Subject: Spot-welding robot for our dealers' body-shop lines

Hello,

We build heavy production machinery and sell through dealers who equip small car-body and cab plants. They need a six-axis robot arm for spot welding, delivered with its gun, the gun's supply lines and a floor mounting. We expect to sell 800 a year. It is a middle-priced machine: cost matters, but a line that stands still costs our customers more.

The arm must carry 150 kg, gun included, and reach 2.2 m from its turning axis to the wrist centre. It should turn through at least 300 degrees on its foot. The three arm joints need 80 degrees/s and the three wrist joints 100. The gun should squeeze with 3.5 kN, open 60 mm and make 30 spots a minute, each repeating within 1 mm.

The foot, with its floor mounting and plugs, must fit in 1.4 by 1.0 m. Without gun and floor mounting the robot must stay under 1.2 t, because plants move it with an ordinary fork truck.

It works among sparks and spatter. Worn gun lines are the usual complaint, so the length that wears must be replaceable by itself. A fitter must be able to free one joint at a time, and the robot must still know its position after six months unplugged.

The tool face is ISO 9409-1-160-11-M12, and the gun takes 16 mm caps to ISO 5821. Our control cabinet gives 400 V three-phase drive power, 24 V and 500 V weld power. The plants have cooling water at 6 bar.

Our trade is casting and machining. We have no line-boring machine, and there are few hands for dressing castings, so please keep that work small.

Regards,
Head of product

The designer's answer:

**150 kg at the end of 2.2 m**

The reach sets the skeleton. Axis 2 stands 320 mm ahead of axis 1, the lower arm is 975 long, and the wrist centre lies 887 along and 200 above the elbow. That gives 320 + 975 + √(887² + 200²) = 2,204 mm.

The shoulder is the hard joint. With the arm stretched level, the load alone asks 150 × 9.81 × 2.08 m = 3.1 kN m at the flange's distance. With the arm's own weight, on a budget of 900 kg for the robot, I estimate 6.7 kN m. At 90 degrees/s (1.57 rad/s) that is 10.5 kW, too much for a 7 kW motor. A bigger motor would be a special size for one joint. A counterweight giving 2.8 kN m at half a metre would weigh 570 kg and break the 1.2 t limit. I choose a spring balancer.

The balancer pulls on a pin 120 mm from axis 2 and is slackest with the arm upright. Two nested springs give about 134 N/mm together. From a preload of about 5.5 kN they are squeezed a further 134 mm when the arm is level, so they pull about 23.5 kN on a lever of 117 mm: close to 2.8 kN m. The motor is left with 3.9 kN m, which is 15 N m through 261:1 against its rated 34. At full speed it is 6.1 kW at the joint, and with gear losses the motor has almost nothing spare.

The price is hard-worked springs. At the end of the range the wires bear about 860 and 890 MPa with Wahl's factor. They must be ground, shot-peened and preset, their fatigue life has to be worked out, and their set has to be tested.

**The other joints**

Axes 1 to 3 have a 7 kW motor each, all of one type, so dealers stock one large motor.

- Axis 1 has a hollow 39:1 cycloidal reducer behind a 26 to 124 spur pair, 186:1 in all, rated at 3,140 N m and 7,840 peak. I estimate 1,900 kg m² with the arm stretched, so it reaches 100 degrees/s in about 0.4 s. Its bearings are rated for 20.6 kN m of tilting, and the stretched robot puts about 9 on them. At axis 2's peak torque it is 21, within the 39 that they bear for a moment.
- Axis 3 needs about 2.5 kN m, and its 221:1 reducer is rated at 3,720 N m.
- Axis 4 has 740 N m, which holds 150 kg half a metre off its axis, less the wrist's own share.
- Axis 5 has 780 N m.
- Axis 6 has 410 N m, so the load's centre must stay within 0.28 m of its axis.

At rated joint speed the motors of axes 1, 2, 3, 5 and 6 turn at 3,100 to 3,915 rpm, under their 4,000. Motor 4 turns at 1,670 of its 3,000.

Axes 1 to 3 end on steel pins pressed 55 mm into the castings, one of each pair wearing a polyurethane sleeve. In an overrun the pin is meant to bend before the casting breaks, and it can then be pulled and renewed.

**Keeping the gun's lines off the work**

Two water hoses, three weld cores, a servo cable and a thermal-switch lead go to the gun. Along the outside of the forearm they would swing with axis 4 and catch on bodies. I run them through it, which makes axis 4 a hollow tube of 72 mm bore. A 50 mm sleeve for the gun and a 19 mm one for the wrist motors lie side by side in it, 69 mm together.

A hollow reducer on the tube would be neat, but it is another large bought unit. Two spur stages, 14 to 126 and 14 to 104 teeth, give 67:1 from a motor beside the barrel. They cost play: 0.1 mm of backlash at 130 mm radius, plus a little from the first stage, makes 3 arcmin.

The tube runs in two 110 × 170 taper roller bearings. At the front one's shoulder it is 110 outside and 72 inside. Allowing 3.1 kN m there with acceleration, 3.1 × 10⁶ / 106,700 mm³ = 29 MPa.

At the wrist a gland lets the gun's sleeve out beside the swing of axis 5, and a 40 N reel keeps its 1.1 m loop back from the electrodes. All the gun's lines part at a junction plate under the elbow, so the length from there to the gun is renewed alone. Its sleeve starts at the clamp behind that plate. The servo cable and the thermal-switch lead pass the clamp and enter the sleeve by a slit, just ahead of the strap round it. At the foot, all the arm's lines rise through an 80 mm sleeve in reducer 1 and twist there.

Motor 5 lies across the rear of the wrist fork, 280 mm behind its axis. A 30-tooth pinion, a 95-tooth idler and a 60-tooth wheel bridge that distance and double the 81:1 reducer.

**The gun**

The actuator gives 4 kN over 70 mm of opening, with 15 mm more for cap wear. A steel yoke carries the force to a copper C arm, 40 × 60 in section. The electrode stands 225 mm from the middle of its upright: 4,000 × 225 / 24,000 mm³ = 38 MPa. The arm, holder and shanks are hardened chromium-zirconium copper, because plain copper would soften and wear sooner.

**What the shop asks of the shapes**

At 800 a year, sand patterns pay and dies for castings this size do not. Welded arms would need much fitting and dressing by hand. Base, frame, lower arm, elbow, arm tube and tilting housing are ductile iron. The wrist fork, balancer housing and cast covers are A356, to save weight. Most outer walls have 1.2 degrees of draft, and the machined seats lie where a mill can reach them.

Without line boring, seats over 100 mm are circle-milled. The tube's two bearing seats are cut from opposite ends, so their alignment must be measured on the first castings. Where milled faces run out in cast skin, some edges still need brushing by hand.

Gears are 16MnCr5, hobbed, case-hardened and ground. Brackets and flat covers are laser-cut, pins and sleeves are turned, and gaskets are 1 mm NBR cut on a steel-rule die. Motors, reducers, bearings, seals, transformer and actuator are bought.

**Putting it together and looking after it**

Reducer 1 goes into the base from below. The frame is screwed to its carrier, and the cable sleeve follows. The foot is bolted to its plate with four M24. Reducer 2 goes in with the lower arm. A press holds the balancer's springs until the rod's eye is on; then the balancer is capped and pinned in. Elbow and wrist are built on the bench, then the harness is drawn through. The gun is tested separately and returns to its place on four dowels.

Two box-section pockets on the frame take the truck's forks. Six sunk buttons on the base release the brakes singly, using the cabinet's 24 V. A battery keeps the turn counts: 13 Ah / 1.75 mA = 7,400 hours. Each joint has two 6 mm seats for a zero gauge.

**Check against the brief**

- Load, 150 kg: met on rated torque while its centre stays within 0.28 m of axis 6 and 0.45 m of the wrist centre. The tilting load on the wrist reducers' bearings is to be tested.
- Reach: met, 2,204 mm.
- Turn on the foot: met, 340 degrees.
- Speeds: met by the gearing; the slowest arm joints make 90 degrees/s and the slowest wrist joint 120. Axis 2 lifting a full load at full stretch is to be tested, because its motor has no power to spare and the links are heavier than budgeted. If the arm's own moment grows with them by 15%, the joint takes about 7.0 kW before gear losses, and 6.2 at the 80 degrees/s asked. The moment must be worked out from the drawn links, and if the motor falls short, the axis must be slowed to those 80 or, if that is not enough, its balancer strengthened.
- Gun: met, 4 kN and 70 mm.
- 30 spots a minute: the weld cores bear 100 A by heat against an estimated 70; the cycle with its moves is to be tested.
- Repeat within 1 mm: to be tested. Play in axis 4 alone can move a spot 0.6 m off its axis by 0.5 mm, and the other joints' play must be added to that before release.
- Foot: met, 1,225 × 840 mm over plate and plugs.
- Mass under 1.2 t: met on estimate. I budgeted 900 kg, but the links add up to about 1,035. With 380 of plate and 75 of gun the stated total is 1,490.
- Gun lines, single brake release: met; the lines part at the junction plate, and each of the six joints' brakes has its own button.
- Six months unplugged: met by calculation, about ten.
- Tool face, caps and supplies: met for the face, with eleven M12 and a 12 mm pin on a 160 mm circle, for the 16 mm caps on their 12 mm tapers, and for the three voltages. The flow that 6 bar drives through transformer and electrodes is still to be calculated.
- Sparks and spatter: a rubber sleeve covers the gun's lines round their loop behind the elbow, through the arm tube and on to the gun. In a bare loop spatter could burn into water hoses and 500 V cores. Where no sleeve covers them, between frame and balancer, on both sides of the junction plate and on the gun itself, each line and hose is wound with silicone-coated glass tape. The lines' life is to be tested, and before release the sleeve's life under axis 4's twist must be tested too. The motors' cables lie bare from the frame to the arm tube, and spatter can burn into them as well, so their jackets must also be tested before release.
- Fork truck: the pockets are there; the balance, with the lower arm folded back, is to be tested.
- Hand dressing: kept to edges; the time is to be tested.
- Cost: not costed; castings and bought units must be priced for 800 a year.
- Standing still: not shown; the life of reducers, bearings and gears needs a sum for a body shop's duty.

One limit remains for the user: with this gun fitted, its cheek meets the wrist fork from 125 degrees of axis 5, though the joint itself goes to 130. The cell's limits must prevent that.

design.py (build123d, millimetres) builds the pieces and their assembly, and ends with product, the parts list, where each made piece names the folder of its shop programs. Its other words: bodies: what moves as one, the first standing still; joins: how the copies of a body hold; joints: a tree, each at 0 in the pose drawn; loops: pins that close a linkage; couples: gears, screws, belts and cables; springs: their two ends; cables: drawn only; order: each copy with the way it comes from, and how far; show: about six seconds of the product at work; stands: false if it is held, hung or bolted down; mounted: what a wall, door or bench holds; yearly: how many are made in a year; spec: the ratings, loads, sizes and flows of such a product; drives: what moves each axis; tools: tool points with their payload; tolerances: datums, sizes and fits that matter, by piece. Part 1 of 6:

FILE: design.py
"""Six-axis spot-welding robot, 150 kg and 2.2 m, with its spring balancer, hose package, servo gun and base plate."""

import math
from bisect import bisect
from collections import namedtuple
from functools import cache
from itertools import accumulate

from build123d import *


# ---------------------------------------------------------------- axes
SHOULDER = (320, 680)  # axis 2, ahead of axis 1 and above the foot
LOWER_ARM, ELBOW_OFFSET, FOREARM, WRIST = 975, 200, 887, 200
POSE = (-23, -11, 54, 45, -53, -31)
RANGES = ((-170, 170), (-65, 140), (-180, 70), (-300, 300), (-130, 130), (-300, 300))
SPEEDS = (100, 90, 90, 150, 120, 190)
CENTRE, HEAD, BARREL = (0, 0), (0, LOWER_ARM), (0, ELBOW_OFFSET)

# ---------------------------------------------------------------- shop standards
DRAFT, LEAD_IN = 1.2, 0.5
EDGE_BREAK = 1  # the chamfer on torch-cut plates
# Where a milled face runs out in a casting's skin, the edge is to be brushed by hand before painting; it is drawn square
RING_LEAD, LIP_LEAD = (2, 30), (6, 2.5)  # lead-ins: of a bore for an O-ring, length and angle; of a shaft for a lip seal, length and rise
GASKET, SQUEEZED, CORD, GLAND = 1, 0.8, 3, 2.3  # gaskets and face O-rings, free and fitted
PLAY, SPIGOT_PLAY = 0.04, 0.12  # on the diameter: sliding fits; large spigots, and pins in pressed bushes
TIGHT, HUB_PRESS, PRESS, BUSH_PRESS = 0.02, 0.04, 0.05, 0.08  # interference: ball bearings, hubs, roller bearings, bushes
PITCH = {3: 0.5, 4: 0.7, 5: 0.8, 6: 1, 8: 1.25, 10: 1.5, 12: 1.75, 16: 2, 20: 2.5, 24: 3}
TAP_DRILL = {3: 2.5, 4: 3.3, 5: 4.2, 6: 5, 8: 6.8, 10: 8.5, 12: 10.2, 16: 14, 20: 17.5, 24: 21}
CLEAR = {3: 3.4, 4: 4.5, 5: 5.5, 6: 6.6, 8: 9, 10: 11, 12: 13.5, 16: 17.5, 20: 22, 24: 25}
# ISO 4762: head, key
CAP_HEAD = {3: (5.5, 2.5), 4: (7, 3), 5: (8.5, 4), 6: (10, 5), 8: (13, 6), 10: (16, 8), 12: (18, 10), 16: (24, 14), 20: (30, 17)}
KEYS = {19: (6, 2.5), 28: (8, 3), 104: (16, 4)}  # DIN 6885: width, and height above the shaft; the hollow tube has two small keys

# A face is given by the way it looks ("+Y") and its level along that axis; points on it are (y, z), (x, z) or (x, y).
AXES = {"X": ((1, 0, 0), (0, 1, 0), (0, 0, 1)), "Y": ((0, 1, 0), (1, 0, 0), (0, 0, 1)), "Z": ((0, 0, 1), (1, 0, 0), (0, 1, 0))}
Holes = namedtuple("Holes", "way level points d depth kind", defaults=["drill"])  # kind: drill, tap or ream
# A milled floor; band: only a rim that wide; sealed: an O-ring enters it.
# Seats over 100 are finished by circular milling and not on a line-boring machine
Seat = namedtuple("Seat", "way level outlines height band fit sealed", defaults=[0, False, False])
Motor = namedtuple("Motor", "side pcd screw spigot shaft shaft_length stator brake cap")
Reducer = namedtuple("Reducer", "flange body carrier length low high case_pcd case_count case_screw out_pcd out_count out_screw bore")
Gear = namedtuple("Gear", "module teeth width shift backlash", defaults=[0, 0.08])
Shell = namedtuple("Shell", "hole pitch flange")  # of a round connector
Clamp = namedtuple("Clamp", "bore height pitch")
Clip = namedtuple("Clip", "bore width tab screw eye")  # the eye lies beside and above the screw


def polar(radius, angle, centre=(0, 0)):
    return centre[0] + radius * math.cos(math.radians(angle)), centre[1] + radius * math.sin(math.radians(angle))


def ring(pcd, count, centre=(0, 0), start=None):
    return [polar(pcd / 2, (180 / count if start is None else start) + 360 * k / count, centre) for k in range(count)]


def grid(width, height, centre=(0, 0)):
    return [(centre[0] + a * width / 2, centre[1] + b * height / 2) for a, b in ((1, 1), (-1, 1), (-1, -1), (1, -1))]


def rounds(d, points=((0, 0),)):
    """Round outlines. An outline is the hull of circles (u, v, r), listed anticlockwise."""
    return [[(*point, d / 2)] for point in points]


def gland(way, level, d, at=(0, 0), band=0):
    """The seat of a face O-ring: a counterbore, or a groove as wide as band."""
    return Seat(way, level + (-GLAND if way[0] == "+" else GLAND), rounds(d, [at]), GLAND, band)


def mouth_of(seat):
    """Length and angle of a bore's lead-in."""
    return RING_LEAD if seat.sealed else (LEAD_IN, 45)


def zero_seat(way, level, at, depth=8):
    """One lies on each side of a joint: a gauge with two pins enters both only at the joint's zero"""
    return Holes(way, level, [at], 6, depth, "ream")


def slot(at, angle):
    """The hole for an oval grommet."""
    return [(*point, GROMMET[1] / 2) for point in ring(GROMMET[0] - GROMMET[1], 2, at, angle)]


def notches(d, points, angles):
    """Outlines that open toward the edge."""
    return [[(*point, d / 2), (*polar(d, angle, point), d / 2)] for point, angle in zip(points, angles)]


def oblong(width, height, r, centre=(0, 0)):
    return [(*point, r) for point in grid(width - 2 * r, height - 2 * r, centre)]


def inset(circles, by):
    return [(u, v, r - by) for u, v, r in circles]


def stepped(steps, start=0, inside=False, edge=LEAD_IN):
    """The profile of a shaft or a bore from steps (diameter, end level), its sharp edges chamfered."""
    points, way = [], -1 if inside else 1
    for k, (d, end) in enumerate(steps):
        first, last = (not 0 <= j < len(steps) or way * (d - steps[j][0]) > 2 * edge for j in (k - 1, k + 1))
        points += [(d / 2 - way * edge, start), (d / 2, start + edge)] if first else [(d / 2, start + edge * (abs(d - steps[k - 1][0]) < edge))]
        points += [(d / 2, end - edge), (d / 2 - way * edge, end)] if last else [(d / 2, end)]
        start = end
    return points


def threaded(d, shoulder, length):
    """The profile of a threaded end, from its relief groove at the shoulder to its chamfered tip."""
    pitch, root = math.copysign(PITCH[d], length), d / 2 - 0.7 * PITCH[d]
    return [
        (root, shoulder), (root, shoulder + 2 * pitch), (d / 2, shoulder + 2 * pitch), (d / 2, shoulder + length - 0.7 * pitch),
        (root, shoulder + length)
    ]


def centres(a, b):
    return a.module * (a.teeth + b.teeth) / 2


def tip_d(gear):
    return gear.module * (gear.teeth + 2 + 2 * gear.shift)


def board_holes(size, centre=(0, 0)):
    return grid(size[0] - 10, size[1] - 10, centre)


def motor_plugs(motor):
    """The mouths of the power plug and of the signal plug."""
    return [(motor.side * 0.4, side * motor.side * 0.12, motor.stator + motor.brake + motor.cap / 2) for side in (1, -1)]


def ring_level(reducer):
    """Where the O-ring lies on the spigot that enters the housing."""
    return reducer.low - 8 if reducer in OUTPUT_FIRST else reducer.high + 5


def case_ring(reducer, centre=(0, 0)):
    return ring(reducer.case_pcd, reducer.case_count, centre)


def output_ring(reducer, centre=(0, 0)):
    return ring(reducer.out_pcd, reducer.out_count, centre)


# ---------------------------------------------------------------- drives
# Flanges, spigots and cases are the catalogue's; shaft ends and ratios are made to the robot maker's order.
MOTOR_L = Motor(180, 200, 12, 114.3, 28, 58, 170, 60, 45)  # axes 1 to 3
MOTOR_M = Motor(130, 145, 8, 110, 24, 74, 125, 45, 40)  # axis 4
MOTOR_S = Motor(110, 130, 8, 95, 19, 40, 110, 40, 35)  # axes 5 and 6
MOTOR_FLANGE, MOTOR_SPIGOT, MOTOR_COLLAR = 14, 7, 8
SHAFT_SCREW, INPUT_REACH = {28: 10, 19: 8}, {MOTOR_L: 110, MOTOR_S: 75}
REDUCER_1 = Reducer(440, 370, 320, 102, 45, 75, 410, 16, 12, 290, 18, 12, 120)
REDUCER_2 = Reducer(395, 335, 290, 170, 50, 110, 365, 18, 16, 235, 12, 16, 50)
REDUCER_3 = Reducer(295, 248, 215, 130, 40, 80, 272, 16, 12, 165, 12, 16, 50)
REDUCER_5 = Reducer(190, 156, 135, 76, 38, 60, 174, 12, 8, 105, 8, 10, 30)
REDUCER_6 = Reducer(160, 132, 115, 65, 18, 40, 147, 12, 6, 76, 8, 8, 34)
REDUCER_SPIGOT, OUTPUT_FIRST = 11, (REDUCER_1, REDUCER_5)  # these two enter their housings output first
RATIO_1, RATIO_2, RATIO_3, RATIO_5, RATIO_6 = 39, 261, 221, 81, 105
PINION_1, WHEEL_1 = Gear(2, 26, 24), Gear(2, 124, 20)
# Axis 4 runs on fixed centres, bored in one set-up. The output mesh has 0.1 of backlash, which is 0.14 of centre distance
# for runout and warmth; both meshes together leave the tube 3 arcmin of play.
PINION_4, STAGE_WHEEL = Gear(1.25, 14, 24, 0.3, 0.03), Gear(1.25, 126, 20, -0.3, 0.03)
STAGE_PINION, WHEEL_4 = Gear(2.5, 14, 40, 0.3, 0.05), Gear(2.5, 104, 36, -0.3, 0.05)
PINION_5, IDLER, WHEEL_5 = Gear(2, 30, 13), Gear(2, 95, 12), Gear(2, 60, 12)
KEY_ROOF = 0.3
MOTOR_1_ANGLE, STAGE_ANGLE, MOTOR_4_ANGLE = 110, -30, 20
MOTOR_1_AT = polar(centres(PINION_1, WHEEL_1), MOTOR_1_ANGLE)
STAGE_AT = polar(centres(STAGE_PINION, WHEEL_4), STAGE_ANGLE, BARREL)
MOTOR_4_AT = polar(centres(PINION_4, STAGE_WHEEL), MOTOR_4_ANGLE, STAGE_AT)
IDLER_AT = (-centres(IDLER, WHEEL_5), 0)
MOTOR_5_AT = (IDLER_AT[0] - centres(PINION_5, IDLER), 0)
TUBE_BEARING, TILT_BEARING, STAGE_BEARING, IDLER_BEARING = (110, 170, 38), (80, 110, 16), (25, 52, 15), (20, 47, 14)  # bore, outside, width
PINION_BEARING = (14, 22, 16)  # in the gear cover: it carries the far end of the axis 4 pinion
# Interference in iron and on steel, and in aluminium; the stage's bearings keep 0.012 to 0.037 of their C3 clearance.
STAGE_FIT, COVER_FIT = 0.015, 0.03
SLEEVE_SEAL, FRONT_SEAL, REAR_SEAL, LIP_GRIP = (90, 110, 12), (140, 170, 12), (95, 120, 12), 1
BUSH, WIPER, TUBE_SHIM = (40, 44, 30), (40, 50, 7), (110, 140, 2)
# ISO 12240-1, GE 40; the inner ring's width and sphere, and the room round it
PIVOT_BEARING, PIVOT_BALL, PIVOT_SPHERE, PIVOT_RELIEF = (40, 62, 22), 28, 53, 56

# ---------------------------------------------------------------- hard stops of axes 1 to 3
# Two solid pins meet, each pressed deep into its casting, and one of them wears the buffer.
# They bear the drive's peak torque; in an overrun at full speed they bend, and are pulled and renewed.
STOP_D, STOP_H, STOP_GRIP, STOP_BOSS, STOP_FLOOR = 36, 56, 55, 66, 19
# The pins of axis 3 are short and necked, and are struck 25 above their sockets: the drive's peak is 51 kN there,
# the neck bends at 135 kN, and the socket holds 240
NECK_D, NECK_H, NECK_FILLET, ELBOW_STOP_BOSS = 30, 42, 2, 80
BUFFER_D, BUFFER_STRETCH, BUFFER_SHORT = 50, 1, 2  # a buffer's bore is narrower than its pin, and the buffer is shorter

# ---------------------------------------------------------------- balancer: x along the rod, from the trunnions
BALANCER_Y, TRUNNION_AT, CRANK = -200, (-189, 564), 120
CRANK_AT = polar(CRANK, math.degrees(math.atan2(TRUNNION_AT[1] - SHOULDER[1], TRUNNION_AT[0] - SHOULDER[0])))  # slackest with the arm upright
CAN_REAR, CAN_FLOOR, CAN_NOSE, CAN_CHEEK, CAN_BOSS = -90, 286, 304, 170, 131
CAN_OUTLINE = [
    (0, -104), (178, -104), (178, -74, 5), (160, -60, 8), (153, 0, 200), (149, 110, 3), (145, 116, 3), (139, 298, 26), (60, 302), (56, 307, 3),
    (0, 309)
]
CAN_ROOM = [
    (0, -150), (147, -150), (147, -60), (136, 120, 200), (130, 266, 8), (128, CAN_FLOOR, 2), (36, CAN_FLOOR, 8), (34, 200, 3), (19, 200),
    (19, 360), (0, 360)
]
CAP_OUTLINE = [(0, -87), (178, -87), (177, -112, 4), (150, -114, 4), (149, -146, 18), (96, -164, 30), (58, -167, 3), (54, -176, 4), (0, -176)]
CAP_ROOM = [(0, -62), (140, -62), (141, -87), (139, -140, 12), (94, -154, 25), (48, -157, 3), (44, -166, 3), (0, -166)]
CAP_SCREWS, PRESS_SCREWS, PRESS_LEVEL = ring(330, 10), ring(170, 6), -163  # the second ring shuts the holes for the spring press
ROD_LENGTH, ROD_THREAD, EYE_LENGTH, EYE_D, EYE_T, PISTON_T, PISTON_D, PISTON_BOSS = 446, 26, 78, 90, 40, 18, 252, 14
# Together 134 N/mm: 6 kN with the arm upright, 24 kN with it level, and 35 kN at the end of its range, where the wires bear
# 860 and 890 MPa with Wahl's factor. They are wound in opposite hands, ground flat at their ends, shot-peened and preset
OUTER_SPRING, INNER_SPRING = (250, 25, 4.5, 455), (184, 20, 6.1, 435)  # outside, wire, active coils, free length
# At each end a ridge stands between the springs, centres both and keeps their coils 8 apart
SPRING_PLAY = 2
RIDGE_D, RIDGE_BORE = OUTER_SPRING[0] - 2 * OUTER_SPRING[1] - SPRING_PLAY, INNER_SPRING[0] + SPRING_PLAY
SPRING_SEAT = (140, 254, 3)  # the housing's bore centres it
PISTON_SEATS = {"spring groove": Seat("+Z", 0, rounds(RIDGE_BORE), PISTON_BOSS, INNER_SPRING[1] + SPRING_PLAY, fit=True)}
PISTON_HOLES = Holes("+Z", PISTON_BOSS, ring(100, 6), 8, PISTON_BOSS + PISTON_T + 1)  # they let the air through
PIVOT_FLOOR = CAN_CHEEK - PIVOT_BEARING[2] - 2.2  # the inner rings stand proud, and centre the housing between its cheeks
CAN_CLAMP_AT, CAN_PAD = (215, 0), -145

# ---------------------------------------------------------------- hose clamps
CLAMP, TRUNK_CLAMP, CLAMP_T, CLAMP_GRIP, SWIVEL_BALL = Clamp(50, 36, 76), Clamp(64, 43, 90), 30, 42, 60
CLIP, TRUNK_CLIP, LEAD_CLIP = Clip(35, 20, 3, 6, (28, 25)), Clip(37, 20, 3, 6, (37, 1.5)), Clip(15, 10, 1.6, 3, (14, 15))
GROMMET = (124, 64, 9)  # length, width, wall


def clamp_screws(at, heading, size=CLAMP):
    return ring(size.pitch, 2, at, heading + 90)


CAN_SEATS = {
    "cap face": Seat("-X", CAN_REAR, rounds(360), 8, 36),
    "nose": Seat("+X", CAN_NOSE, rounds(126), 14),
    "wiper seat": Seat("+X", CAN_NOSE - WIPER[2], rounds(WIPER[1]), WIPER[2], fit=True),
    "rod bush seat": Seat("+X", 198, rounds(BUSH[1]), CAN_NOSE - WIPER[2] - 198, fit=True),
    "clamp pad": Seat("-Y", CAN_PAD, [oblong(50, 114, 14, CAN_CLAMP_AT)], 6),
    **{
        f"{side} {name}": seat for side, way, sign in (("near", "-Y", -1), ("far", "+Y", 1)) for name, seat in (
            ("cheek", Seat(way, sign * CAN_CHEEK, rounds(104), 6)),
            ("bearing seat", Seat(way, sign * PIVOT_FLOOR, rounds(PIVOT_BEARING[1] - HUB_PRESS), CAN_CHEEK - PIVOT_FLOOR, fit=True)),
            ("bearing relief", Seat(way, sign * (PIVOT_FLOOR - 5), rounds(PIVOT_RELIEF), 6)),
        )
    },
}
CAN_HOLES = {
    "vent": Holes("+X", CAN_NOSE + 5, ring(98, 4), 9, 26), "cap": Holes("-X", CAN_REAR, CAP_SCREWS, 8, 19, "tap"),
    "clamp": Holes("-Y", CAN_PAD, clamp_screws(CAN_CLAMP_AT, 0), 8, 22, "tap")
}
CAP_SEATS = {
    "joint face": Seat("+X", CAN_REAR, rounds(372), 4, 48), "screw seats": Seat("-X", CAN_REAR - 20, rounds(20, CAP_SCREWS), 5),
    "press seats": Seat("-X", PRESS_LEVEL, rounds(16, PRESS_SCREWS), 4)
}
# a screw in the jack hole unloads the pins
CAP_HOLES = {
    "screws": Holes("+X", CAN_REAR, CAP_SCREWS, CLEAR[8], 26), "jack": Holes("-X", CAP_OUTLINE[-1][1], [CENTRE], 12, 14, "tap"),
    "press": Holes("-X", PRESS_LEVEL, PRESS_SCREWS, 6, 14, "tap")
}

# ---------------------------------------------------------------- base and its plate: z up from the foot
# The plate's top is faced flat within 0.1 and left bare under the foot. Four screws level it on the floor, and it is grouted
PLATE_T, PLATE_STOCK, PLATE_AT = 50, 55, (-20, 0)
PLATE = oblong(1160, 840, 20, PLATE_AT)
FOOT_BOLTS, FOOT_H = grid(470, 470), 70
GUIDES, GUIDE_D, GUIDE_H = FOOT_BOLTS[::2], 40, 22
# z, half length, half width, fullness
BASE_ROWS = [
    (-4, 335, 320, 4.5), (55, 332, 317, 4.5), (102, 325, 310, 4.3), (132, 305, 292, 3.8), (153, 264, 258, 2.9), (170, 210, 210, 2.2),
    (185, 188, 188, 2), (203, 178, 178, 2)
]
BASE_ROOM = [
    (-4, 326, 311, 4.5), (55, 323, 308, 4.5), (99, 316, 301, 4.3), (125, 298, 285, 3.8), (144, 260, 254, 2.9), (160, 208, 208, 2.2)
]
HOOD_REAR, HOOD_HEEL, HOOD_HALF, HOOD_TOP, BULKHEAD, BASE_WALL = -628, -551, 303, 185, -535, 9
# Reducer 1 hangs under the neck with its output up. Stretched out, the robot tilts it with 9 kNm, and with 21 at axis 2's peak
BASE_SEAT = 132
TURNTABLE = BASE_SEAT + REDUCER_1.low
CARRIER_END = TURNTABLE - REDUCER_1.length
NECK_ROOM = [(0, 100), (182, 100), (182, 144), (189, 147, 2), (189, 171, 4), (170, 176, 4), (170, 203), (168, 240), (0, 240)]
EARTH_BOSS_AT, EARTH_LEVEL = (-272, -100), 156
VENT_AT, VENT_BOSS, VENT_BOSS_H = (FOOT_BOLTS[2][0], 110), 40, 5  # the boss runs down to the parting
LID_AT, LID_T = (-400, 0), 3
LID, LID_WINDOW = oblong(214, 440, 25, LID_AT), oblong(154, 380, 20, LID_AT)
LID_SCREWS = grid(188, 400, LID_AT) + ring(188, 2, LID_AT, 0)
PANEL_AT, PANEL_T, EARTH_AT = (0, 86), 4, (-80, 60)
PANEL, PANEL_WINDOW = oblong(520, 150, 12, PANEL_AT), oblong(470, 106, 14, PANEL_AT)
PANEL_TOP, PANEL_HALF, RUN_OUT = 162, 261, 20  # the gasket's seat is milled from below, and runs out in the cutter's radius
PANEL_SCREWS = grid(496, 128, PANEL_AT) + grid(170, 128, PANEL_AT)
SOCKETS = {"power": (160, 98), "weld": (-5, 80), "signal": (-170, 72)}
WELD_SHELL, SIGNAL_SHELL, GUN_SHELL = Shell(53, 49.2, 64), Shell(44, 48, 60), Shell(30, 32, 42)  # the first is MIL-DTL-5015, size 36
# The motors' connector has the bulkhead housing of size 24 B, EN 175301-801
POWER_CUT_OUT, POWER_PITCH, POWER_FLANGE, POWER_HOOD = (112, 35), (130, 32), (140, 43), (120, 43)
CONNECTOR_IN, CONNECTOR_FLANGE, CONNECTOR_OUT, POWER_OUT = 30, 4, 75, 125
WATER_AT, BUTTONS = [(58, 112), (58, 62)], [(-205 + 26 * k, 124) for k in range(6)]
COUPLING_THREAD, COUPLING_L, COUPLING_CRIMP = 32, 56, 32  # the hoses pass the panel whole, and their joints lie this far outside it
BUTTON_GUARD_T, BUTTON_GUARD_SCREWS = 15, [(BUTTONS[k][0] + side * 19, BUTTONS[k][1]) for k, side in ((0, -1), (-1, 1))]
MEASURING_BOARD, BRAKE_BOARD, BOARD_T, STANDOFF = (100, 130), (100, 90), 1.6, 16
MEASURING_AT, BRAKE_AT, BATTERY_AT = ((LID_AT[0], y) for y in (-110, 125, 15))
BOARD_POSTS = [p for size, at in ((MEASURING_BOARD, MEASURING_AT), (BRAKE_BOARD, BRAKE_AT)) for p in board_holes(size, at)]
BATTERY_POSTS = [(BATTERY_AT[0] + side * 42, BATTERY_AT[1]) for side in (1, -1)]
BATTERY, LEAD_CLIP_AT = (70, 68, 36), (-334, -32)  # two D cells; the clip of the resolvers' cables
STOP_1 = 257
BUFFERS_1 = [polar(STOP_1, 180)]  # one buffer stops the axis both ways
SLEEVE_D, SLEEVE_BORE, SLEEVE_PILOT, SLEEVE_TOP = SLEEVE_SEAL[0], 80, 96, 350  # it is centred in the reducer's carrier
SLEEVE_GLAND, SLEEVE_TAPS = gland("+Z", REDUCER_1.length, 106), Holes("+Z", REDUCER_1.length, ring(122, 4), 6, 12, "tap")
# The harness is clamped under the base's roof and again on the frame. Between them it hangs clear of the plate, and twists
# over the 370 that it rises through the sleeve
TRUNK_AT, TRUNK_PAD, TRUNK_LOW, TRUNK_BEND, SLEEVE_BUSH_BORE = (-STOP_1, 0), 90, 35, 48, 74
# Axis 1 is filled through the frame's roof, and drained from the foot of its reducer through a hose and a cock in the far wall
DRAIN_PORT = Holes("+Z", REDUCER_1.high + REDUCER_SPIGOT, [(0, -(REDUCER_1.body + REDUCER_1.carrier) / 4)], 10, 11, "tap")
DRAIN_COCK_TAIL = 28
BASE_SEATS = {
    "foot": Seat("-Z", 0, [oblong(930, 660, 40, (-120, 0))], 6),
    "guide sleeve seats": Seat("-Z", GUIDE_H / 2, rounds(GUIDE_D, GUIDES), GUIDE_H / 2, fit=True),
    "weep gaps": Seat("-Z", 8, [oblong(350, 50, 12, (-110, side * 305)) for side in (1, -1)], 8),
    "reducer face": Seat("-Z", BASE_SEAT, rounds(REDUCER_1.flange + 4), 4, 42),
    "reducer bore": Seat("-Z", BASE_SEAT + 14, rounds(REDUCER_1.body), 14, 20, True, True),
    "earth seat": Seat("-Z", EARTH_LEVEL, rounds(30, [EARTH_BOSS_AT]), 4),
    "trunk clamp pad": Seat("-Z", TRUNK_PAD, [oblong(38, 120, 11, TRUNK_AT)], 4),
    "panel seat": Seat("-Z", PANEL_TOP, [[(BULKHEAD - RUN_OUT, side * PANEL_HALF, RUN_OUT) for side in (1, -1)]], PANEL_TOP),
    "bolt pockets": Seat("+Z", FOOT_H, rounds(56, FOOT_BOLTS), 5),
    "lid seat": Seat("+Z", HOOD_TOP - 2, [inset(LID, -1)], 3),
    "buffer seat": Seat("+Z", HOOD_TOP - 3, rounds(BUFFER_D + 4, BUFFERS_1), 4),
}
BASE_HOLES = {
    "clamping": Holes("+Z", HOOD_TOP, [(-515, 255), (-515, -255)], 10, 15, "tap"),  # plugged
    "drain": Holes("+Y", 250, [(0, 162)], 8, 64),  # from the well round the reducer to the outside
    "vent": Holes("-Y", -HOOD_HALF - VENT_BOSS_H, [VENT_AT], 20, BASE_WALL + VENT_BOSS_H + 4),
    "zero": zero_seat("+Y", 183, (0, 195), 7),
    "foot": Holes("+Z", FOOT_H, FOOT_BOLTS, CLEAR[24], FOOT_H + 2),
    "reducer": Holes("-Z", BASE_SEAT, case_ring(REDUCER_1), 12, 23, "tap"),
    "earth": Holes("-Z", EARTH_LEVEL, [EARTH_BOSS_AT], 6, 14, "tap"),
    "trunk clamp": Holes("-Z", TRUNK_PAD, clamp_screws(TRUNK_AT, 0, TRUNK_CLAMP), 8, 17, "tap"),
    "drain cock": Holes("+Y", 320, [(0, 30)], 12, 16, "tap"),
    "lid": Holes("+Z", HOOD_TOP - 2, LID_SCREWS, 6, 16, "tap"),
    "panel": Holes("-X", BULKHEAD, PANEL_SCREWS, 6, 18, "tap"),
    "buffer": Holes("+Z", HOOD_TOP - 3, BUFFERS_1, STOP_D, STOP_GRIP, "ream"),
}
PLATE_SEATS = {"guide sleeve seats": Seat("+Z", PLATE_T - GUIDE_H / 2, rounds(GUIDE_D, GUIDES), GUIDE_H / 2, fit=True)}
PLATE_HOLES = {
    "anchors": Holes("+Z", PLATE_T, grid(1040, 740, PLATE_AT), CLEAR[24], 54),
    "levelling": Holes("+Z", PLATE_T, grid(1040, 600, PLATE_AT), 20, 56, "tap"),
    "lifting": Holes("+Z", PLATE_T, grid(560, 300), 10, 54, "tap"),
    "eyes": Holes("+Z", PLATE_T, grid(400, 744, (-178, 0)), 16, 55, "tap"),  # for the eye bolts; screws keep them clean
    "foot": Holes("+Z", PLATE_T, FOOT_BOLTS, 24, 57, "tap"),
}

# ---------------------------------------------------------------- frame: z up from the foot, about axis 1
MOTOR_1_PAD, WHEEL_1_LEVEL, SEAL_1_LEVEL, BELL_HUB, BELL_RIM = 339, 282, 332, 332, 4
BELL = [(0, 196), (183, 196), (188, 216, 10), (187, 262, 12), (160, 286, 20), (150, 316, 16), (116, 330, 40), (0, 350)]
BELL_RIBS, BELL_RIB_LEVEL = [polar(188, angle) for angle in range(20, 180, 20)], 241
BELL_RIB = (14, 44, 8)  # width, length and height; the ribs all stand along the pull of the mould
BELL_ROOM = [
    (0, 120), (129, 120), (129, 216, 6), (162, 232, 10), (162, 254, 10), (138, 280, 10), (132, 308, 8), (108, 316, 20), (52, 319), (52, 329),
    (47, 329), (47, 400), (0, 400)
]
HUB_FACE = -105
RING_SEAT, RING_BACK, RING_RIM, MOTOR_2_PAD = HUB_FACE + REDUCER_2.high, 35, -55, 115
RING = [(0, -66), (235, -66), (242, 0), (240, 15, 8), (212, 25, 12), (201, 39), (166, 44), (161, 84, 20), (132, 112, 8), (126, 126), (0, 126)]
RING_ROOM = [
    (0, -110), (226, -110), (229, 2, 6), (164, 2), (164, 14), (150, 20, 4), (150, 76, 10), (118, 86, 20), (33, 88, 3), (33, 170), (0, 170)
]
COLUMN, COLUMN_HALF, FRAME_WALL = [(122, 300, 56), (236, 304, 52), (405, 560, 100), (168, 600, 90)], 56, 10
BAY_AT, BAY_T = (250, 365), 3  # wiring bay on the far side
BAY, BAY_WINDOW, BAY_SCREWS = oblong(116, 106, 16, BAY_AT), oblong(76, 66, 16, BAY_AT), grid(96, 86, BAY_AT)
ARCH, ARCH_HALF = [(-125, 322, 36), (90, 330, 40), (120, 640, 40), (-85, 690, 148), (*TRUNNION_AT, 52)], 21
ARCH_WINDOW = [(-22, 410, 72), (-78, 698, 92)]
BEAM_X, BEAM_Z, BEAM_NEAR, BEAM_FAR = -72, 311, BALANCER_Y - CAN_CHEEK - 1, 262
BEAM, BEAM_SCREWS = oblong(210, 62, 22, (BEAM_X, BEAM_Z)), [(BEAM_X + u, BEAM_Z) for u in (-57, -19, 19, 57)]
BEAM_DOWELS = ring(168, 2, (BEAM_X, BEAM_Z), 0)  # they take the balancer's pull off the screws
MOTOR_LOBE = [(MOTOR_1_AT[0], 294, 46), (MOTOR_1_AT[0] + 80, 329, 18), (MOTOR_1_AT[0] - 80, 329, 18)]
CHEEK_T, PIN_FLANGE, PIN_PCD = 25, 84, 64
ARCH_FACE = BALANCER_Y + CAN_CHEEK + 1
STOP_2, STOP_2_ANGLE = 233, 72
BUFFERS_2 = [polar(STOP_2, STOP_2_ANGLE - end, SHOULDER) for end in (RANGES[1][0] - 11.5, RANGES[1][1] + 11.5)]
RING_CLIP_ANGLE, RING_CLIP_LEVEL = 53, 30  # in the middle of the lower arm's swing
RING_CLIP_AT = polar(250, RING_CLIP_ANGLE, SHOULDER)
TRUNK_CLIP_AT, TRUNK_CLIP_LEVEL = (57, 450), 24
TAIL_LEVEL, TAIL_SCREWS, TAIL_CLAMP_AT, BRACKET_T = 335, [(-132, -150), (-132, -186)], (-290, -150), 10
FRAME_SEATS = {
    "skirt": Seat("-Z", 207, rounds(384), 12, 24),
    "hub rim": Seat("-Z", TURNTABLE - BELL_RIM, rounds(BELL_HUB + 4), 8, 42),
    "hub seat": Seat("-Z", TURNTABLE, rounds(REDUCER_1.carrier), BELL_RIM, 34, True),
    "hub gland": gland("-Z", TURNTABLE, 268),
    "seal seat": Seat("-Z", SEAL_1_LEVEL, rounds(SLEEVE_SEAL[1]), 13.5, fit=True),
    "motor 1 pad": Seat("+Z", MOTOR_1_PAD, [oblong(184, 184, 12, MOTOR_1_AT)], 10),
    "motor 1 spigot": Seat("+Z", MOTOR_1_PAD - 8, rounds(MOTOR_L.spigot, [MOTOR_1_AT]), 8, fit=True, sealed=True),
    "pinion way": Seat("+Z", 306, rounds(64, [MOTOR_1_AT]), 26),
    "tail bracket pad": Seat("+Z", TAIL_LEVEL, [oblong(76, 72, 11, (-148, -168))], 8),
    "rim": Seat("-Y", RING_RIM, rounds(536, [SHOULDER]), 14, 69),
    "reducer 2 face": Seat("-Y", RING_SEAT, rounds(400, [SHOULDER]), 60, 40),
    "reducer 2 bore": Seat("-Y", RING_SEAT + 12, rounds(REDUCER_2.body, [SHOULDER]), 12, 20, True, True),
    "trunnion face": Seat("-Y", ARCH_FACE, rounds(108, [TRUNNION_AT]), 5),
    "near beam end": Seat("-Y", BEAM_NEAR, [inset(BEAM, -2)], 5),
    "far beam end": Seat("+Y", BEAM_FAR, [inset(BEAM, -2)], 5),
    "screw ring": Seat("+Y", RING_BACK, rounds(412, [SHOULDER]), 12, 38),
    "motor 2 pad": Seat("+Y", MOTOR_2_PAD, rounds(272, [SHOULDER]), 12),
    "motor 2 spigot": Seat("+Y", MOTOR_2_PAD - 8, rounds(MOTOR_L.spigot, [SHOULDER]), 8, fit=True, sealed=True),
    "trunnion pin seat": Seat("+Y", ARCH_FACE + CHEEK_T, rounds(PIN_FLANGE + 2, [TRUNNION_AT]), 40),
    "clip seat": Seat("+Y", RING_CLIP_LEVEL, rounds(30, [RING_CLIP_AT]), 4),
    "trunk clip seat": Seat("+Y", TRUNK_CLIP_LEVEL, rounds(22, [TRUNK_CLIP_AT]), 4),
    "bay seat": Seat("+Y", COLUMN_HALF - 1, [inset(BAY, -1)], 3),
}
FRAME_HOLES = {
    "reducer 1": Holes("-Z", TURNTABLE, output_ring(REDUCER_1), 12, 24, "tap"),
    "stop pin": Holes("-Z", 258, [(STOP_1, 0)], STOP_D, STOP_GRIP, "ream"),
    "zero 1": zero_seat("+Y", 188, (0, 222)),
    "zero 2": zero_seat("+X", SHOULDER[0] + 241, (8, SHOULDER[1])),
    "motor 1": Holes("+Z", MOTOR_1_PAD, ring(MOTOR_L.pcd, 4, MOTOR_1_AT), 12, 19, "tap"),
    "tail bracket": Holes("+Z", TAIL_LEVEL, TAIL_SCREWS, 8, 16, "tap"),
    "oil 1": Holes("+Z", 342, [(-40, -95), (-85, -70)], 10, 34, "tap"),
    "trunnion bore": Holes("-Y", ARCH_FACE, [TRUNNION_AT], PIVOT_BEARING[0], CHEEK_T + 4, "ream"),
    "buffers": Holes("-Y", RING_RIM, BUFFERS_2, STOP_D, STOP_GRIP, "ream"),
    "near beam": Holes("-Y", BEAM_NEAR, BEAM_SCREWS, 16, 32, "tap"),
    "dowels": Holes("-Y", BEAM_NEAR, BEAM_DOWELS, 20, 26, "ream"),
    "far beam": Holes("+Y", BEAM_FAR, BEAM_SCREWS, 16, 32, "tap"),
    "reducer 2": Holes("+Y", RING_BACK, case_ring(REDUCER_2, SHOULDER), CLEAR[16], 32),
    "motor 2": Holes("+Y", MOTOR_2_PAD, ring(MOTOR_L.pcd, 4, SHOULDER), 12, 19, "tap"),
    "oil 2": Holes("+Y", MOTOR_2_PAD, ring(220, 2, SHOULDER), 10, 33, "tap"),
    "trunnion pin": Holes("+Y", ARCH_FACE + CHEEK_T, ring(PIN_PCD, 4, TRUNNION_AT), 8, 14, "tap"),
    "clip": Holes("+Y", RING_CLIP_LEVEL, [RING_CLIP_AT], 6, 11, "tap"),
    "trunk clip": Holes("+Y", TRUNK_CLIP_LEVEL, [TRUNK_CLIP_AT], 6, 11, "tap"),
    "bay": Holes("+Y", COLUMN_HALF - 1, BAY_SCREWS, 6, 13, "tap"),
}
FRAME_SEATS["stop pin seat"] = Seat("-Z", FRAME_HOLES["stop pin"].level, rounds(STOP_D + 4, FRAME_HOLES["stop pin"].points), 10)
# The plates are bent so that the two pockets face each other and the tines pass the hose package.
# The robot is lifted with its lower arm folded back, which brings its weight between them.
POCKET, POCKET_WALL, POCKET_AT, POCKET_PLATE_T = (300, 160, 100), 8, (15, 124), 12  # length, width, height; middle, on the plate's wing
POCKET_BEND_AT, POCKET_BEND, POCKET_BEND_R, POCKET_NECK = 115, 23, 20, (30, 170)
POCKET_FOOT = [
    (-85, -28, 26), (70, -28, 30), (100, POCKET_NECK[0], 10), *[(POCKET_BEND_AT, v) for v in POCKET_NECK], (70, POCKET_NECK[1], 30), (-85, 14, 26)
]
POCKET_WING = [(0, POCKET_NECK[0]), (55, POCKET_NECK[0], 30), (163, 78, 16), (163, POCKET_NECK[1], 16), (0, POCKET_NECK[1])]
POCKET_SCREWS = [(u, POCKET_AT[1] + side * 28) for u in (55, 100, 145) for side in (1, -1)]

# ---------------------------------------------------------------- lower arm: z from axis 2 to axis 3
# z, y outer, y inner, x rear, x front
ARM_ROWS = [
    (-88, -255, -150, -95, 14), (-78, -272, -135, -138, 38), (-58, -282, -126, -168, 63), (-25, -286, -121, -184, 86),
    (20, -288, -120, -172, 106), (70, -290, -120, -135, 122), (130, -292, -119, -98, 138), (215, -292, -119, -72, 150),
    (400, -292, -158, -98, 140), (620, -292, -168, -120, 110), (800, -292, -168, -132, 106), (900, -290, -169, -134, 118),
    (975, -284, -172, -130, 126)
]
ARM_FULL, ARM_WALL, ARM_OUTER = 5, 8, -288
HEAD_FACE, HEAD_WEB = -172, -200
ARM_HEAD = [(0, -156), (152, -156), (158, -176, 5), (158, -196, 4), (150, -204, 4), (148, -272, 26), (118, -296, 8), (0, -310)]
HEAD_RECESS = [(0, HEAD_WEB - 3), (104, HEAD_WEB - 3, 5), (108, -286, 8), (118, -300), (118, -340), (0, -340)]
HEAD_ROOM = [(115, -212, 8), (139, -212, 8), (138, -270, 10), (116, -270, 8)]  # the rim round the recess is hollow
ARM_HUB = [(0, -88), (146, -88), (150, -104, 4), (149, -134, 10), (126, -148, 20), (0, -166)]
EYE_SLOT = [(90, -120), (90, -72), (-61, -7, 12), (-76, 16, 20), (-100, 28, 12), (-165, 150), (-215, 150), (-215, -120)]  # what the rod sweeps
FOOT_ROOM = [(-36, 40, 12), (-36, 9, 12), (52, -28, 12), (72, 40, 12)]  # over that slot
CORE_HOLE = [(-200, 135, 26), (-200, 185, 26)]  # (y, z) in the rear wall
SLOT_AT, SLOT_FACE, SLOT_WALL = (0, 500), -168, GROMMET[2]  # in the inner wall
HARNESS_SLOT = slot(SLOT_AT, 90)
SPARE_PAD_AT = (10, 495)  # for more dress; two screws keep its holes clean
SPARE_SCREWS = ring(128, 2, SPARE_PAD_AT, 0)
ARM_CLAMP_AT, ARM_BRACKET_SCREWS = (92, 770), [(-22, 770), (18, 770)]
ARM_VENTS = [(20, 260), (30, 400), (-20, 710)]
STOP_3, BUFFER_3, BUFFER_3_LEAD = 180, 186, 13.5  # radii, and the angle from each end of the range to its buffer
ARM_STOPS = {
    "shoulder stop": Holes("+Y", -123, [polar(STOP_2, STOP_2_ANGLE)], STOP_D, STOP_GRIP, "ream"),
    "elbow stop": Holes("+Y", -170, [polar(STOP_3, -90, HEAD)], STOP_D, STOP_GRIP, "ream")
}
# A pad joins the shoulder stop's boss to the front wall, from where it is fed as it freezes
FEED_PAD = oblong(80, 54, 10, (-150, ARM_STOPS["shoulder stop"].points[0][1]))
ARM_SEATS = {
    "hub rim": Seat("+Y", HUB_FACE + 6, rounds(304), 12),
    "hub seat": Seat("+Y", HUB_FACE, rounds(REDUCER_2.carrier), 6, fit=True),
    "hub gland": gland("+Y", HUB_FACE, 276, band=4),
    "head rim": Seat("+Y", HEAD_FACE + 6, rounds(318, [HEAD]), 12),
    "head seat": Seat("+Y", HEAD_FACE, rounds(REDUCER_3.carrier, [HEAD]), 6, fit=True),
    "head gland": gland("+Y", HEAD_FACE, 86, HEAD),
    **{name + " seat": Seat("+Y", holes.level, rounds(STOP_D + 4, holes.points), 12) for name, holes in ARM_STOPS.items()},
    "grommet face": Seat("+Y", SLOT_FACE, [inset(HARNESS_SLOT, -7)], 10, 14),
    "grommet hole": Seat("+Y", SLOT_FACE - SLOT_WALL - 2, [HARNESS_SLOT], SLOT_WALL + 2, 14),
    "screw face": Seat("-Y", HEAD_WEB, rounds(196, [HEAD]), 4, 32),
    "clip seat": Seat("-Y", HEAD_WEB - 1, rounds(24, [(-CLIP.eye[0], 965)]), 3),
    "crank pin seat": Seat("-Y", -266, rounds(PIN_FLANGE + 2, [CRANK_AT]), 24),
    "bracket pad": Seat("-Y", ARM_OUTER, [oblong(190, 44, 11, (50, ARM_CLAMP_AT[1]))], 6),
    "spare pad": Seat("-Y", ARM_OUTER, [oblong(190, 30, 11, SPARE_PAD_AT)], 6),
}
ARM_HOLES = {
    "outer clamping": Holes("-Y", -292, ARM_VENTS, 9, 30),
    "inner clamping": Holes("+Y", -119, ARM_VENTS, 9, 70),
    "reducer 2": Holes("+Y", HUB_FACE, output_ring(REDUCER_2), 16, 30, "tap"),
    **ARM_STOPS,
    "reducer 3": Holes("-Y", HEAD_WEB, output_ring(REDUCER_3, HEAD), CLEAR[16], 30),
    "crank pin bore": Holes("-Y", ARM_SEATS["crank pin seat"].level, [CRANK_AT], PIVOT_BEARING[0], 108, "ream"),
    "crank pin": Holes("-Y", ARM_SEATS["crank pin seat"].level, ring(PIN_PCD, 4, CRANK_AT), 8, 14, "tap"),
    "bracket": Holes("-Y", ARM_OUTER, ARM_BRACKET_SCREWS, 8, 20, "tap"),
    "spare": Holes("-Y", ARM_OUTER, SPARE_SCREWS, 8, 20, "tap"),
    "zero 2": zero_seat("+X", 150, (-116, 0)),
    "zero 3": zero_seat("-X", -158, (-186, LOWER_ARM)),
    "clip": Holes("-Y", HEAD_WEB - 1, [ARM_SEATS["clip seat"].outlines[0][0][:2]], 6, 11, "tap"),
}

# ---------------------------------------------------------------- elbow housing: from axis 3, x along the upper arm
DRUM_SEAT, MOTOR_3_PAD, DRUM_R = HEAD_FACE + REDUCER_3.high, 8, 153
CASE_FACE, CASE_FLOOR, MOTOR_4_PAD, BARREL_NOSE, FRONT_BEARING = -225, -186, -153, 168, 112
REAR_BEARING = CASE_FLOOR + TUBE_SHIM[2] + TUBE_BEARING[2]
BARREL_OUTLINE = [(0, -190), (122, -190), (119, -158, 10), (104, -128, 40), (97, -90, 80), (97, 70, 80), (103, 104, 30), (103, 178), (0, 178)]
BARREL_ROOM = [
    (0, -200), (81, -200), (81, -149), (77, -149), (77, -136, 3), (88, -112, 12), (88, 80, 12), (77, 100, 3), (77, 115), (81, 115),
    (81, 230), (0, 230)
]
GEAR_CASE, CASE_RIM = [(0, 50, 68), (*STAGE_AT, 106), (*MOTOR_4_AT, 92), (*BARREL, 157)], 20
MOTOR_4_BOSS = [(y, MOTOR_4_AT[1] + v, 12) for y, v in ((MOTOR_4_AT[0] + 54, 54), (0, 60), (0, -60), (MOTOR_4_AT[0] + 54, -54))]
BARREL_RIB = [(-172, 292, 6), (6, 294, 6), (-172, 326, 6)]
CASE_SCREWS = [
    polar(r - CASE_RIM / 2, angle, (u, v))
    for (u, v, r), angles in zip(GEAR_CASE, ((225, 280), (292,), (315, 5, 55), (62, 100, 140, 180, 215))) for angle in angles
]
CASE_DOWELS = [polar(GEAR_CASE[3][2] - CASE_RIM / 2, 160, BARREL), polar(GEAR_CASE[2][2] - CASE_RIM / 2, 340, MOTOR_4_AT)]
# The dowel beside the pinion locates the cover. The far one only clocks it, in a slot along the line between them
DOWEL_LINE = math.degrees(math.atan2(CASE_DOWELS[1][1] - CASE_DOWELS[0][1], CASE_DOWELS[1][0] - CASE_DOWELS[0][0]))
DOWEL_FLOAT = 1
DOWEL_SLOT = [(*at, 4) for at in ring(2 * DOWEL_FLOAT, 2, CASE_DOWELS[0], DOWEL_LINE)]
COVER_FACE, COVER_FLOOR, COVER_BACK, GUARD_END, GUARD_R = CASE_FACE - SQUEEZED, -256, -265, -412, 120
BUFFERS_3 = [polar(BUFFER_3, end - 90) for end in (RANGES[2][0] - BUFFER_3_LEAD, RANGES[2][1] + BUFFER_3_LEAD)]
ELBOW_STOPS = Holes("-Y", -120, BUFFERS_3, STOP_D, STOP_GRIP)
ELBOW_BRACKET_SCREWS = [polar(128, angle) for angle in (240, 270, 300)]
ELBOW_CLAMPS, JUNCTION_AT = [((165, -250), 15), ((-250, -232), 10)], ((15, -268), 175)  # place and heading
# All the gun's lines part at a bent plate between the two clamps, so that the length from there to the gun is renewed alone.
JUNCTION_BEND_AT, JUNCTION_BEND_R, JUNCTION_HALF = 19, 5, 60
JUNCTION_FOOT = [(-16, -JUNCTION_HALF, 8), (JUNCTION_BEND_AT, -JUNCTION_HALF), (JUNCTION_BEND_AT, JUNCTION_HALF), (-16, JUNCTION_HALF, 8)]
JUNCTION_WALL = [(0, -JUNCTION_HALF), (122, -JUNCTION_HALF, 12), (122, JUNCTION_HALF, 12), (0, JUNCTION_HALF)]
JUNCTION_WATER, JUNCTION_SHELLS = [(30, -24), (30, 24)], [(WELD_SHELL, (86, 22)), (GUN_SHELL, (86, -35))]
STRAP_AT = (-430, 50, -296, -2, 0, -1)  # place and heading of the strap round the loop
BARREL_CLIP_AT, BARREL_CLIP_LEVEL = (30, 0), 295
# An anvil reaches through the floor and backs the stage bearing's inner ring while the shaft is pressed in; a cap then seals its way
ANVIL_WAY, STAGE_CAP, STAGE_CAP_LEVEL = 34, (37, 7), MOTOR_4_PAD - 8
ELBOW_SEATS = {
    "clip seat": Seat("+Z", BARREL_CLIP_LEVEL, rounds(22, [BARREL_CLIP_AT]), 3),
    "reducer face": Seat("-Y", DRUM_SEAT, rounds(306), DRUM_SEAT - ELBOW_STOPS.level + 5, 36),
    "reducer bore": Seat("-Y", DRUM_SEAT + 12, rounds(REDUCER_3.body), 12, 20, True, True),
    "buffer seats": Seat("-Y", ELBOW_STOPS.level, rounds(ELBOW_STOP_BOSS + 2, BUFFERS_3), 5),
    "stop pin bores": Seat("-Y", ELBOW_STOPS.level + STOP_GRIP, rounds(STOP_D, BUFFERS_3), STOP_GRIP, fit=True),
    "motor 3 pad": Seat("+Y", MOTOR_3_PAD, [oblong(184, 184, 12)], 5),
    "motor 3 spigot": Seat("+Y", MOTOR_3_PAD - 8, rounds(MOTOR_L.spigot), 8, fit=True, sealed=True),
    "bracket pad": Seat("+Y", MOTOR_3_PAD, [oblong(270, 76, 12, (0, -124))], 5),
    "cover face": Seat("-X", CASE_FACE, [inset(GEAR_CASE, -3)], 12, 26),
    "bearing face": Seat("-X", CASE_FLOOR, rounds(268, [BARREL]) + rounds(76, [STAGE_AT]), 4),
    "rear bearing seat": Seat("-X", REAR_BEARING, rounds(TUBE_BEARING[1] - PRESS, [BARREL]), REAR_BEARING - CASE_FLOOR, fit=True),
    "stage bearing seat": Seat("-X", CASE_FLOOR + STAGE_BEARING[2], rounds(STAGE_BEARING[1] - STAGE_FIT, [STAGE_AT]), STAGE_BEARING[2], fit=True),
    "stage bearing relief": Seat("-X", CASE_FLOOR + STAGE_BEARING[2] + 1, rounds(42, [STAGE_AT]), 2),
    "nose": Seat("+X", BARREL_NOSE, rounds(212, [BARREL]), 12),
    "front bearing seat": Seat("+X", FRONT_BEARING, rounds(TUBE_BEARING[1] - PRESS, [BARREL]), BARREL_NOSE - FRONT_BEARING, fit=True),
    "motor 4 pad": Seat("+X", MOTOR_4_PAD, [oblong(142, 144, 12, MOTOR_4_AT)], 10),
    "motor 4 spigot": Seat("+X", MOTOR_4_PAD - 8, rounds(MOTOR_M.spigot, [MOTOR_4_AT]), 8, fit=True, sealed=True),
    "cap face": Seat("+X", MOTOR_4_PAD, rounds(52, [STAGE_AT]), 10),
    "cap seat": Seat("+X", STAGE_CAP_LEVEL, rounds(STAGE_CAP[0], [STAGE_AT]), MOTOR_4_PAD - STAGE_CAP_LEVEL, fit=True),
    "anvil way": Seat("+X", CASE_FLOOR + STAGE_BEARING[2], rounds(ANVIL_WAY, [STAGE_AT]), STAGE_CAP_LEVEL - CASE_FLOOR - STAGE_BEARING[2]),
    "pinion way": Seat("+X", CASE_FLOOR - 4, rounds(40, [MOTOR_4_AT]), MOTOR_4_PAD - CASE_FLOOR - 3),
}

ELBOW_HOLES = {
    "oil 3": Holes("+Y", MOTOR_3_PAD + 3, ring(208, 2, start=0), 10, 52, "tap"),
    "oil 4": Holes("+X", -158, [(50, 42), (118, 270)], 10, 35, "tap"),
    "reducer": Holes("-Y", DRUM_SEAT, case_ring(REDUCER_3), 12, 23, "tap"),
    "motor 3": Holes("+Y", MOTOR_3_PAD, ring(MOTOR_L.pcd, 4), 12, 19, "tap"),
    "bracket": Holes("+Y", MOTOR_3_PAD, ELBOW_BRACKET_SCREWS, 8, 16, "tap"),
    "cover": Holes("-X", CASE_FACE, CASE_SCREWS, 8, 18, "tap"),
    "dowels": Holes("-X", CASE_FACE, CASE_DOWELS, 8, 12, "ream"),
    "motor 4": Holes("+X", MOTOR_4_PAD, ring(MOTOR_M.pcd, 4, MOTOR_4_AT), 8, 13, "tap"),
    "clip": Holes("+Z", BARREL_CLIP_LEVEL, [BARREL_CLIP_AT], 6, 11, "tap"),
}
ELBOW_ZEROS = {"zero 3": zero_seat("-X", 1 - DRUM_R, (-80, 0)), "zero 4": zero_seat("+Z", ELBOW_OFFSET + 103, (158, 0))}
GEAR_COVER_SEATS = {
    "joint face": Seat("+X", COVER_FACE, [inset(GEAR_CASE, -8)], 4, 31),
    "seal seat": Seat("+X", COVER_FLOOR - REAR_SEAL[2], rounds(REAR_SEAL[1], [BARREL]), REAR_SEAL[2], fit=True),
    "tube way": Seat("+X", COVER_FLOOR - 20, rounds(100, [BARREL]), 9),
    "stage bearing seat": Seat("+X", COVER_FLOOR - STAGE_BEARING[2], rounds(STAGE_BEARING[1] - COVER_FIT, [STAGE_AT]), STAGE_BEARING[2], fit=True),
    "stage bearing relief": Seat("+X", COVER_FLOOR - STAGE_BEARING[2] - 1, rounds(42, [STAGE_AT]), 2),
    "pinion bearing seat": Seat(
        "+X", COVER_FLOOR - PINION_BEARING[2], rounds(PINION_BEARING[1] - COVER_FIT, [MOTOR_4_AT]), PINION_BEARING[2], fit=True
    ),
    "pinion relief": Seat("+X", COVER_FLOOR - PINION_BEARING[2] - 2, rounds(17, [MOTOR_4_AT]), 3),
    "dowel slot": Seat("+X", COVER_FACE - 13, [DOWEL_SLOT], 13, fit=True),
    "screw seats": Seat("-X", COVER_FLOOR, rounds(15, CASE_SCREWS), 10),
}
GEAR_COVER_HOLES = {"screws": Holes("+X", COVER_FACE, CASE_SCREWS, CLEAR[8], 42), "dowels": Holes("+X", COVER_FACE, CASE_DOWELS[1:], 8, 13, "ream")}

# ---------------------------------------------------------------- arm tube: x along axis 4
TUBE_END, TUBE_FACE, TUBE_GRIP, TUBE_SPIGOT, TUBE_BORE = -276, 450, 20, 150, 72
WHEEL_4_BORE, NUT_THREAD, NUT_T, WHEEL_4_BACK = 104, 100, 18, CASE_FLOOR - 4 - WHEEL_4.width
TUBE_SHOULDER, TUBE_FILLET, TUBE_BEARING_CORNER = FRONT_BEARING + TUBE_BEARING[2], 2, 2.5
TUBE_SKIN = [(96, 172), (95, 184, 6), (83, 206, 30), (81, 380, 200), (83, TUBE_FACE - TUBE_GRIP - 6), (85, TUBE_FACE - TUBE_GRIP - 4)]
TUBE_FLANGE = [(85, TUBE_FACE - TUBE_GRIP), (108, TUBE_FACE - TUBE_GRIP), (108, TUBE_FACE)]
# It flares where the lines enter, and keeps its whole wall past the front bearing's shoulder, where 3.1 kNm bend it with 29 MPa
TUBE_ROOM = [(41, TUBE_END + 1), (TUBE_BORE / 2, TUBE_END + 12, 20), (TUBE_BORE / 2, 174, 20), (72, 210, 30), (72, 385, 30), (62, 425, 10)]
WRIST_SCREWS, WRIST_DOWEL = ring(188, 10), [polar(94, 0)]
TUBE_HOLES = {
    "screws": Holes("+X", TUBE_FACE, WRIST_SCREWS, CLEAR[10], 24), "dowel": Holes("+X", TUBE_FACE, WRIST_DOWEL, 8, 12, "ream"),
    "zero": zero_seat("+Z", TUBE_SKIN[0][0], (178, 0))
}

# ---------------------------------------------------------------- wrist fork: from the wrist centre
FORK_FACE, FORK_HALF, FORK_GAP, FORK_FLOOR, THROAT, FORK_RIM = TUBE_FACE - FOREARM, 165, 105, 125, -212, 20
FORK = [(0, 0, 126), (-288, 48, 74), (-262, 0, 108), (-288, -48, 74)]
# x, half width, half height, fullness
FORK_NECK = [
    (FORK_FACE - 12, 107, 107, 2), (FORK_FACE, 108, 108, 2), (-400, 116, 111, 2.2), (-360, 136, 115, 2.7), (-320, 152, 117, 3.4),
    (-280, 156, 118, 4)
]
FORK_NECK_ROOM = [(FORK_FACE - 60, 70, 70, 2), (-405, 70, 70, 2), (-375, 92, 92, 2.4), (-335, 100, 104, 3.2), (-285, 100, 108, 4)]
SIDE_COVER_H, SIDE_COVER_WALL, SIDE_COVER_GRIP = 43, 6, 16
SIDE_ANGLES = (-80, -27, 27, 80, 90, -90, 90, -90, 140, -140)
SIDE_SCREWS = (
    [polar(116, angle) for angle in SIDE_ANGLES[:4]] + [(x, side * 114) for x in (-110, -230) for side in (1, -1)]
    + [polar(64, side * 140, (-288, side * 48)) for side in (1, -1)]
)
HATCH_AT, HATCH_D, HATCH_PCD, HATCH_BORE, HATCH_LEVEL = (-278, 10), 108, 90, 70, 125
# The plate lies metal to metal on a land of 11 round a milled window, with an O-ring between them
MOTOR_PLATE, MOTOR_PLATE_T, MOTOR_PLATE_SCREWS = oblong(134, 170, 32, MOTOR_5_AT), 20, grid(64, 146, MOTOR_5_AT)
MOTOR_WINDOW = oblong(MOTOR_S.side + 2, MOTOR_S.side + 2, 13, MOTOR_5_AT)
GEAR_5_LEVEL, IDLER_PAD, IDLER_POST_D, IDLER_TOP = -175, -133, 40, 54
MOTOR_PLATE_DOWELS, TILT_SEAT = ring(146, 2, MOTOR_5_AT), -97
REDUCER_5_FACE = TILT_SEAT - REDUCER_5.low
FORK_PORTS = grid(104, 160, (-136, 0))
